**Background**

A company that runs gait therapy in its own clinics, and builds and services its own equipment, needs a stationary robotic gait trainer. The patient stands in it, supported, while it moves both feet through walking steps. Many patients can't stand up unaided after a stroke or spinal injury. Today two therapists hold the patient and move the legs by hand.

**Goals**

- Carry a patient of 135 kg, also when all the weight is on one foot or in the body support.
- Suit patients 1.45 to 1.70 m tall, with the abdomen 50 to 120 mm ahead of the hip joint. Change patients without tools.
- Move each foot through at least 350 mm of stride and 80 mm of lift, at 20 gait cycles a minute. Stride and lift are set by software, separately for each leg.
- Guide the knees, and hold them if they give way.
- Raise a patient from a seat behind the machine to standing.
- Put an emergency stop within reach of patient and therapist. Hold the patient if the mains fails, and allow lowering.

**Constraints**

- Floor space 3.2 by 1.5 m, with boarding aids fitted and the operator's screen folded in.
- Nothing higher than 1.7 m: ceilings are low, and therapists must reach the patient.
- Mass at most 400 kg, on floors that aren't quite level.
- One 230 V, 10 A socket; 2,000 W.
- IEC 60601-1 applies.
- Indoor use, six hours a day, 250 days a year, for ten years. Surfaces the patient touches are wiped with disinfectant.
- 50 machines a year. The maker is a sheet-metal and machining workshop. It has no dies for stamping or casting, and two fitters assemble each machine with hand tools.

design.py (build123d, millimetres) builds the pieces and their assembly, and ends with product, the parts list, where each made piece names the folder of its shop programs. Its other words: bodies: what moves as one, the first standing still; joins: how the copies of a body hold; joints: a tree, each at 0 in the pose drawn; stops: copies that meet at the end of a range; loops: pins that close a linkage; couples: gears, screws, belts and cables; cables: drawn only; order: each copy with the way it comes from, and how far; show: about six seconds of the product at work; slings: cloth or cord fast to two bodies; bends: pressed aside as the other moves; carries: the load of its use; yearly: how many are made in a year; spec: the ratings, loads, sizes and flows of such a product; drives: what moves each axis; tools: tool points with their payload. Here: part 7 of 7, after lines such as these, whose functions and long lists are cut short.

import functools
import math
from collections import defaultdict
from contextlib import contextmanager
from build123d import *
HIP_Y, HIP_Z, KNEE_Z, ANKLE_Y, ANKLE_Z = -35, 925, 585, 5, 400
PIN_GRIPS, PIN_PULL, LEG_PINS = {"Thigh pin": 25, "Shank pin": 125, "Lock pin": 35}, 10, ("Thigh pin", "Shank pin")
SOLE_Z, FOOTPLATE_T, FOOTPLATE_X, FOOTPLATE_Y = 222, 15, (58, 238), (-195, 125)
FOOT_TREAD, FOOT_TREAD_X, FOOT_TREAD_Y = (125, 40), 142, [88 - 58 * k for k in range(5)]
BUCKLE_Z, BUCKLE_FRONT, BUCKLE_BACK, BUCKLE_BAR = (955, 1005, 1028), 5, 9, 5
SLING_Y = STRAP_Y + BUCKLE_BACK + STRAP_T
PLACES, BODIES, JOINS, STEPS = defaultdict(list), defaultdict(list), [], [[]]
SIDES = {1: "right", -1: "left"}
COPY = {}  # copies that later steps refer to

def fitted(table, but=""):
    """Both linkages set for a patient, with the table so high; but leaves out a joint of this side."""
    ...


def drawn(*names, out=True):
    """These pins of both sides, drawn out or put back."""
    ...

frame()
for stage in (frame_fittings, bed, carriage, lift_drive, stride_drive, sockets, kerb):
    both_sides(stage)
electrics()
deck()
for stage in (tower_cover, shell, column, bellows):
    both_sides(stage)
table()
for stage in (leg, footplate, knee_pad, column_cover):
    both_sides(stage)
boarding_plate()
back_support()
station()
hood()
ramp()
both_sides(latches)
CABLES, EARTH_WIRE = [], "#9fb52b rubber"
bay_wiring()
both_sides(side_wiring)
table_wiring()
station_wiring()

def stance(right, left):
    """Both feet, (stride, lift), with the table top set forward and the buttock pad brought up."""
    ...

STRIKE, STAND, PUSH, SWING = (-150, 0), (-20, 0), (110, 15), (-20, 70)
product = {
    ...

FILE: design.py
    # Supply rails
    #   230 V 10 A: cord, fused C14 inlet, two-pole switch, filter, isolation transformer; the earth wire goes to its own screw in the electrical plate,
    #     and from there a lead each to the hood, the mains panel, the frame and both carriages.
    #   230 V isolated, 8.7 A, behind a C10 breaker: to the 24 V supply, and through two contactors in series to the four servo drives (4.2 A rated, 8.5 A peak each).
    #   24 V 25 A, to the fuse block. Unswitched: motion controller, monitor, safety relay and the drives' logic (4 A); the board's logic, which makes its own 5 V (1 A); fan (1 A).
    #   24 V switched, through both contactors: the sling driver (15 A), the board's motor rail (10 A) and the four servo brakes (4 A).
    # Stride (400 W) and lift (600 W) servos: each has a drive, an 8 mm lead for power, earth and brake, and a 6 mm encoder lead; those of the lift go through
    #   the cable chain and the junction box, where the lift's two limit switches join the encoder lead. The stride's limit switches go straight to its drive.
    # Column motors (2.1 A, 3.6 A peak) and brakes: an H-bridge and a brake output each on the board, by a 6 mm lead up the U tube; their absolute encoders by a 4 mm one,
    #   and each column's two limit switches by a 3 mm lead each to the board's inputs.
    # Sling motor (10.5 A, 15 A peak), brake, encoder and end switches: the sling driver, fed by the 7 mm lead and commanded by the 4 mm lead from the motion controller,
    #   both through the right U tube, and by the pendant. Motor and brake are fed through the hoist relay, whose coil runs on the driver's battery through a third
    #   contact of each stop button, by a 4 mm lead: a pressed button cuts the hoist and closes its brake, whatever the driver and its keys do.
    #   With both buttons out, as in a mains failure, the pendant's down key lowers the patient on the battery.
    # Load pins in both strap rollers: a 3 mm lead each to the sling driver. It stops hoisting at the pull set for the patient, and at 450 N over the last 100 mm,
    #   which is 260 N on the abdomen pad.
    # Hip and knee angle sensors: a 3 mm lead from each knee to its hip, and on to the bus at the sling driver. The controller stops stride, lift and table before a linkage
    #   comes straight or a knee passes 75 deg, whatever the lock pins do; at 82 deg, 8 short of the stop, the knee's limit contact opens the safety relay by cores of the 4 mm lead.
    #   From these angles, the stride and the lift it knows where each footplate can be with its ankle at either stop, and stops the drives 25 short of the deck.
    # Safety mats on the deck and on both sides of the well: by 4 mm leads to the safety relay's second zone. While anyone stands on one, stride and lift have no torque
    #   and their brakes are shut; table and sling still work, for boarding.
    # Data ports in the mains panel: by a 5 mm lead to the motion controller.
    # Stop buttons: in series on two channels, by the 7 mm lead through the left U tube to the safety relay. It opens the drives' safe-torque-off inputs by a lead of their own
    #   and drops both contactors, whose mirror contacts it watches; all brakes lose their supply and close by their springs. It is reset from the pendant.
    # The monitor's supply and the drives' logic supply are cores of the signal and bus leads; the switched 24 V rails share a lead between the contactors
    "cables": CABLES,
    "order": STEPS[0],
    "tools": [{"on": COPY[f"{side} footplate"], "at": [s * FOOT_TREAD_X, ANKLE_Y, SOLE_Z], "payload_kg": 135} for s, side in SIDES.items()]  # the whole patient, on one foot at a time
             + [{"on": "Pelvic sling-1", "at": [0, SLING_Y, BUCKLE_Z[0]], "payload_kg": 135}],
    "show": [{"move": drawn(*PIN_GRIPS), "seconds": 0.3}, {"move": {**fitted(215), "table top": -80, "drum": 560}, "seconds": 1.2}, {"move": {**stance(STAND, STAND), "drum": 0}, "seconds": 1},
             {"move": {**stance(STAND, STAND), **drawn(*PIN_GRIPS, out=False)}, "seconds": 0.3},
             *[{"move": stance(right, left), "seconds": 0.6} for right, left in [(STRIKE, PUSH), (STAND, SWING), (PUSH, STRIKE), (SWING, STAND), (STRIKE, PUSH), (STAND, SWING)]]],
    "carries": [{"on": [COPY[f"{side} footplate"] for side in SIDES.values()], "newtons": 1350}],
    "spec": {"grams": 355000,
             "volts": 230, "watts": 2000},
}
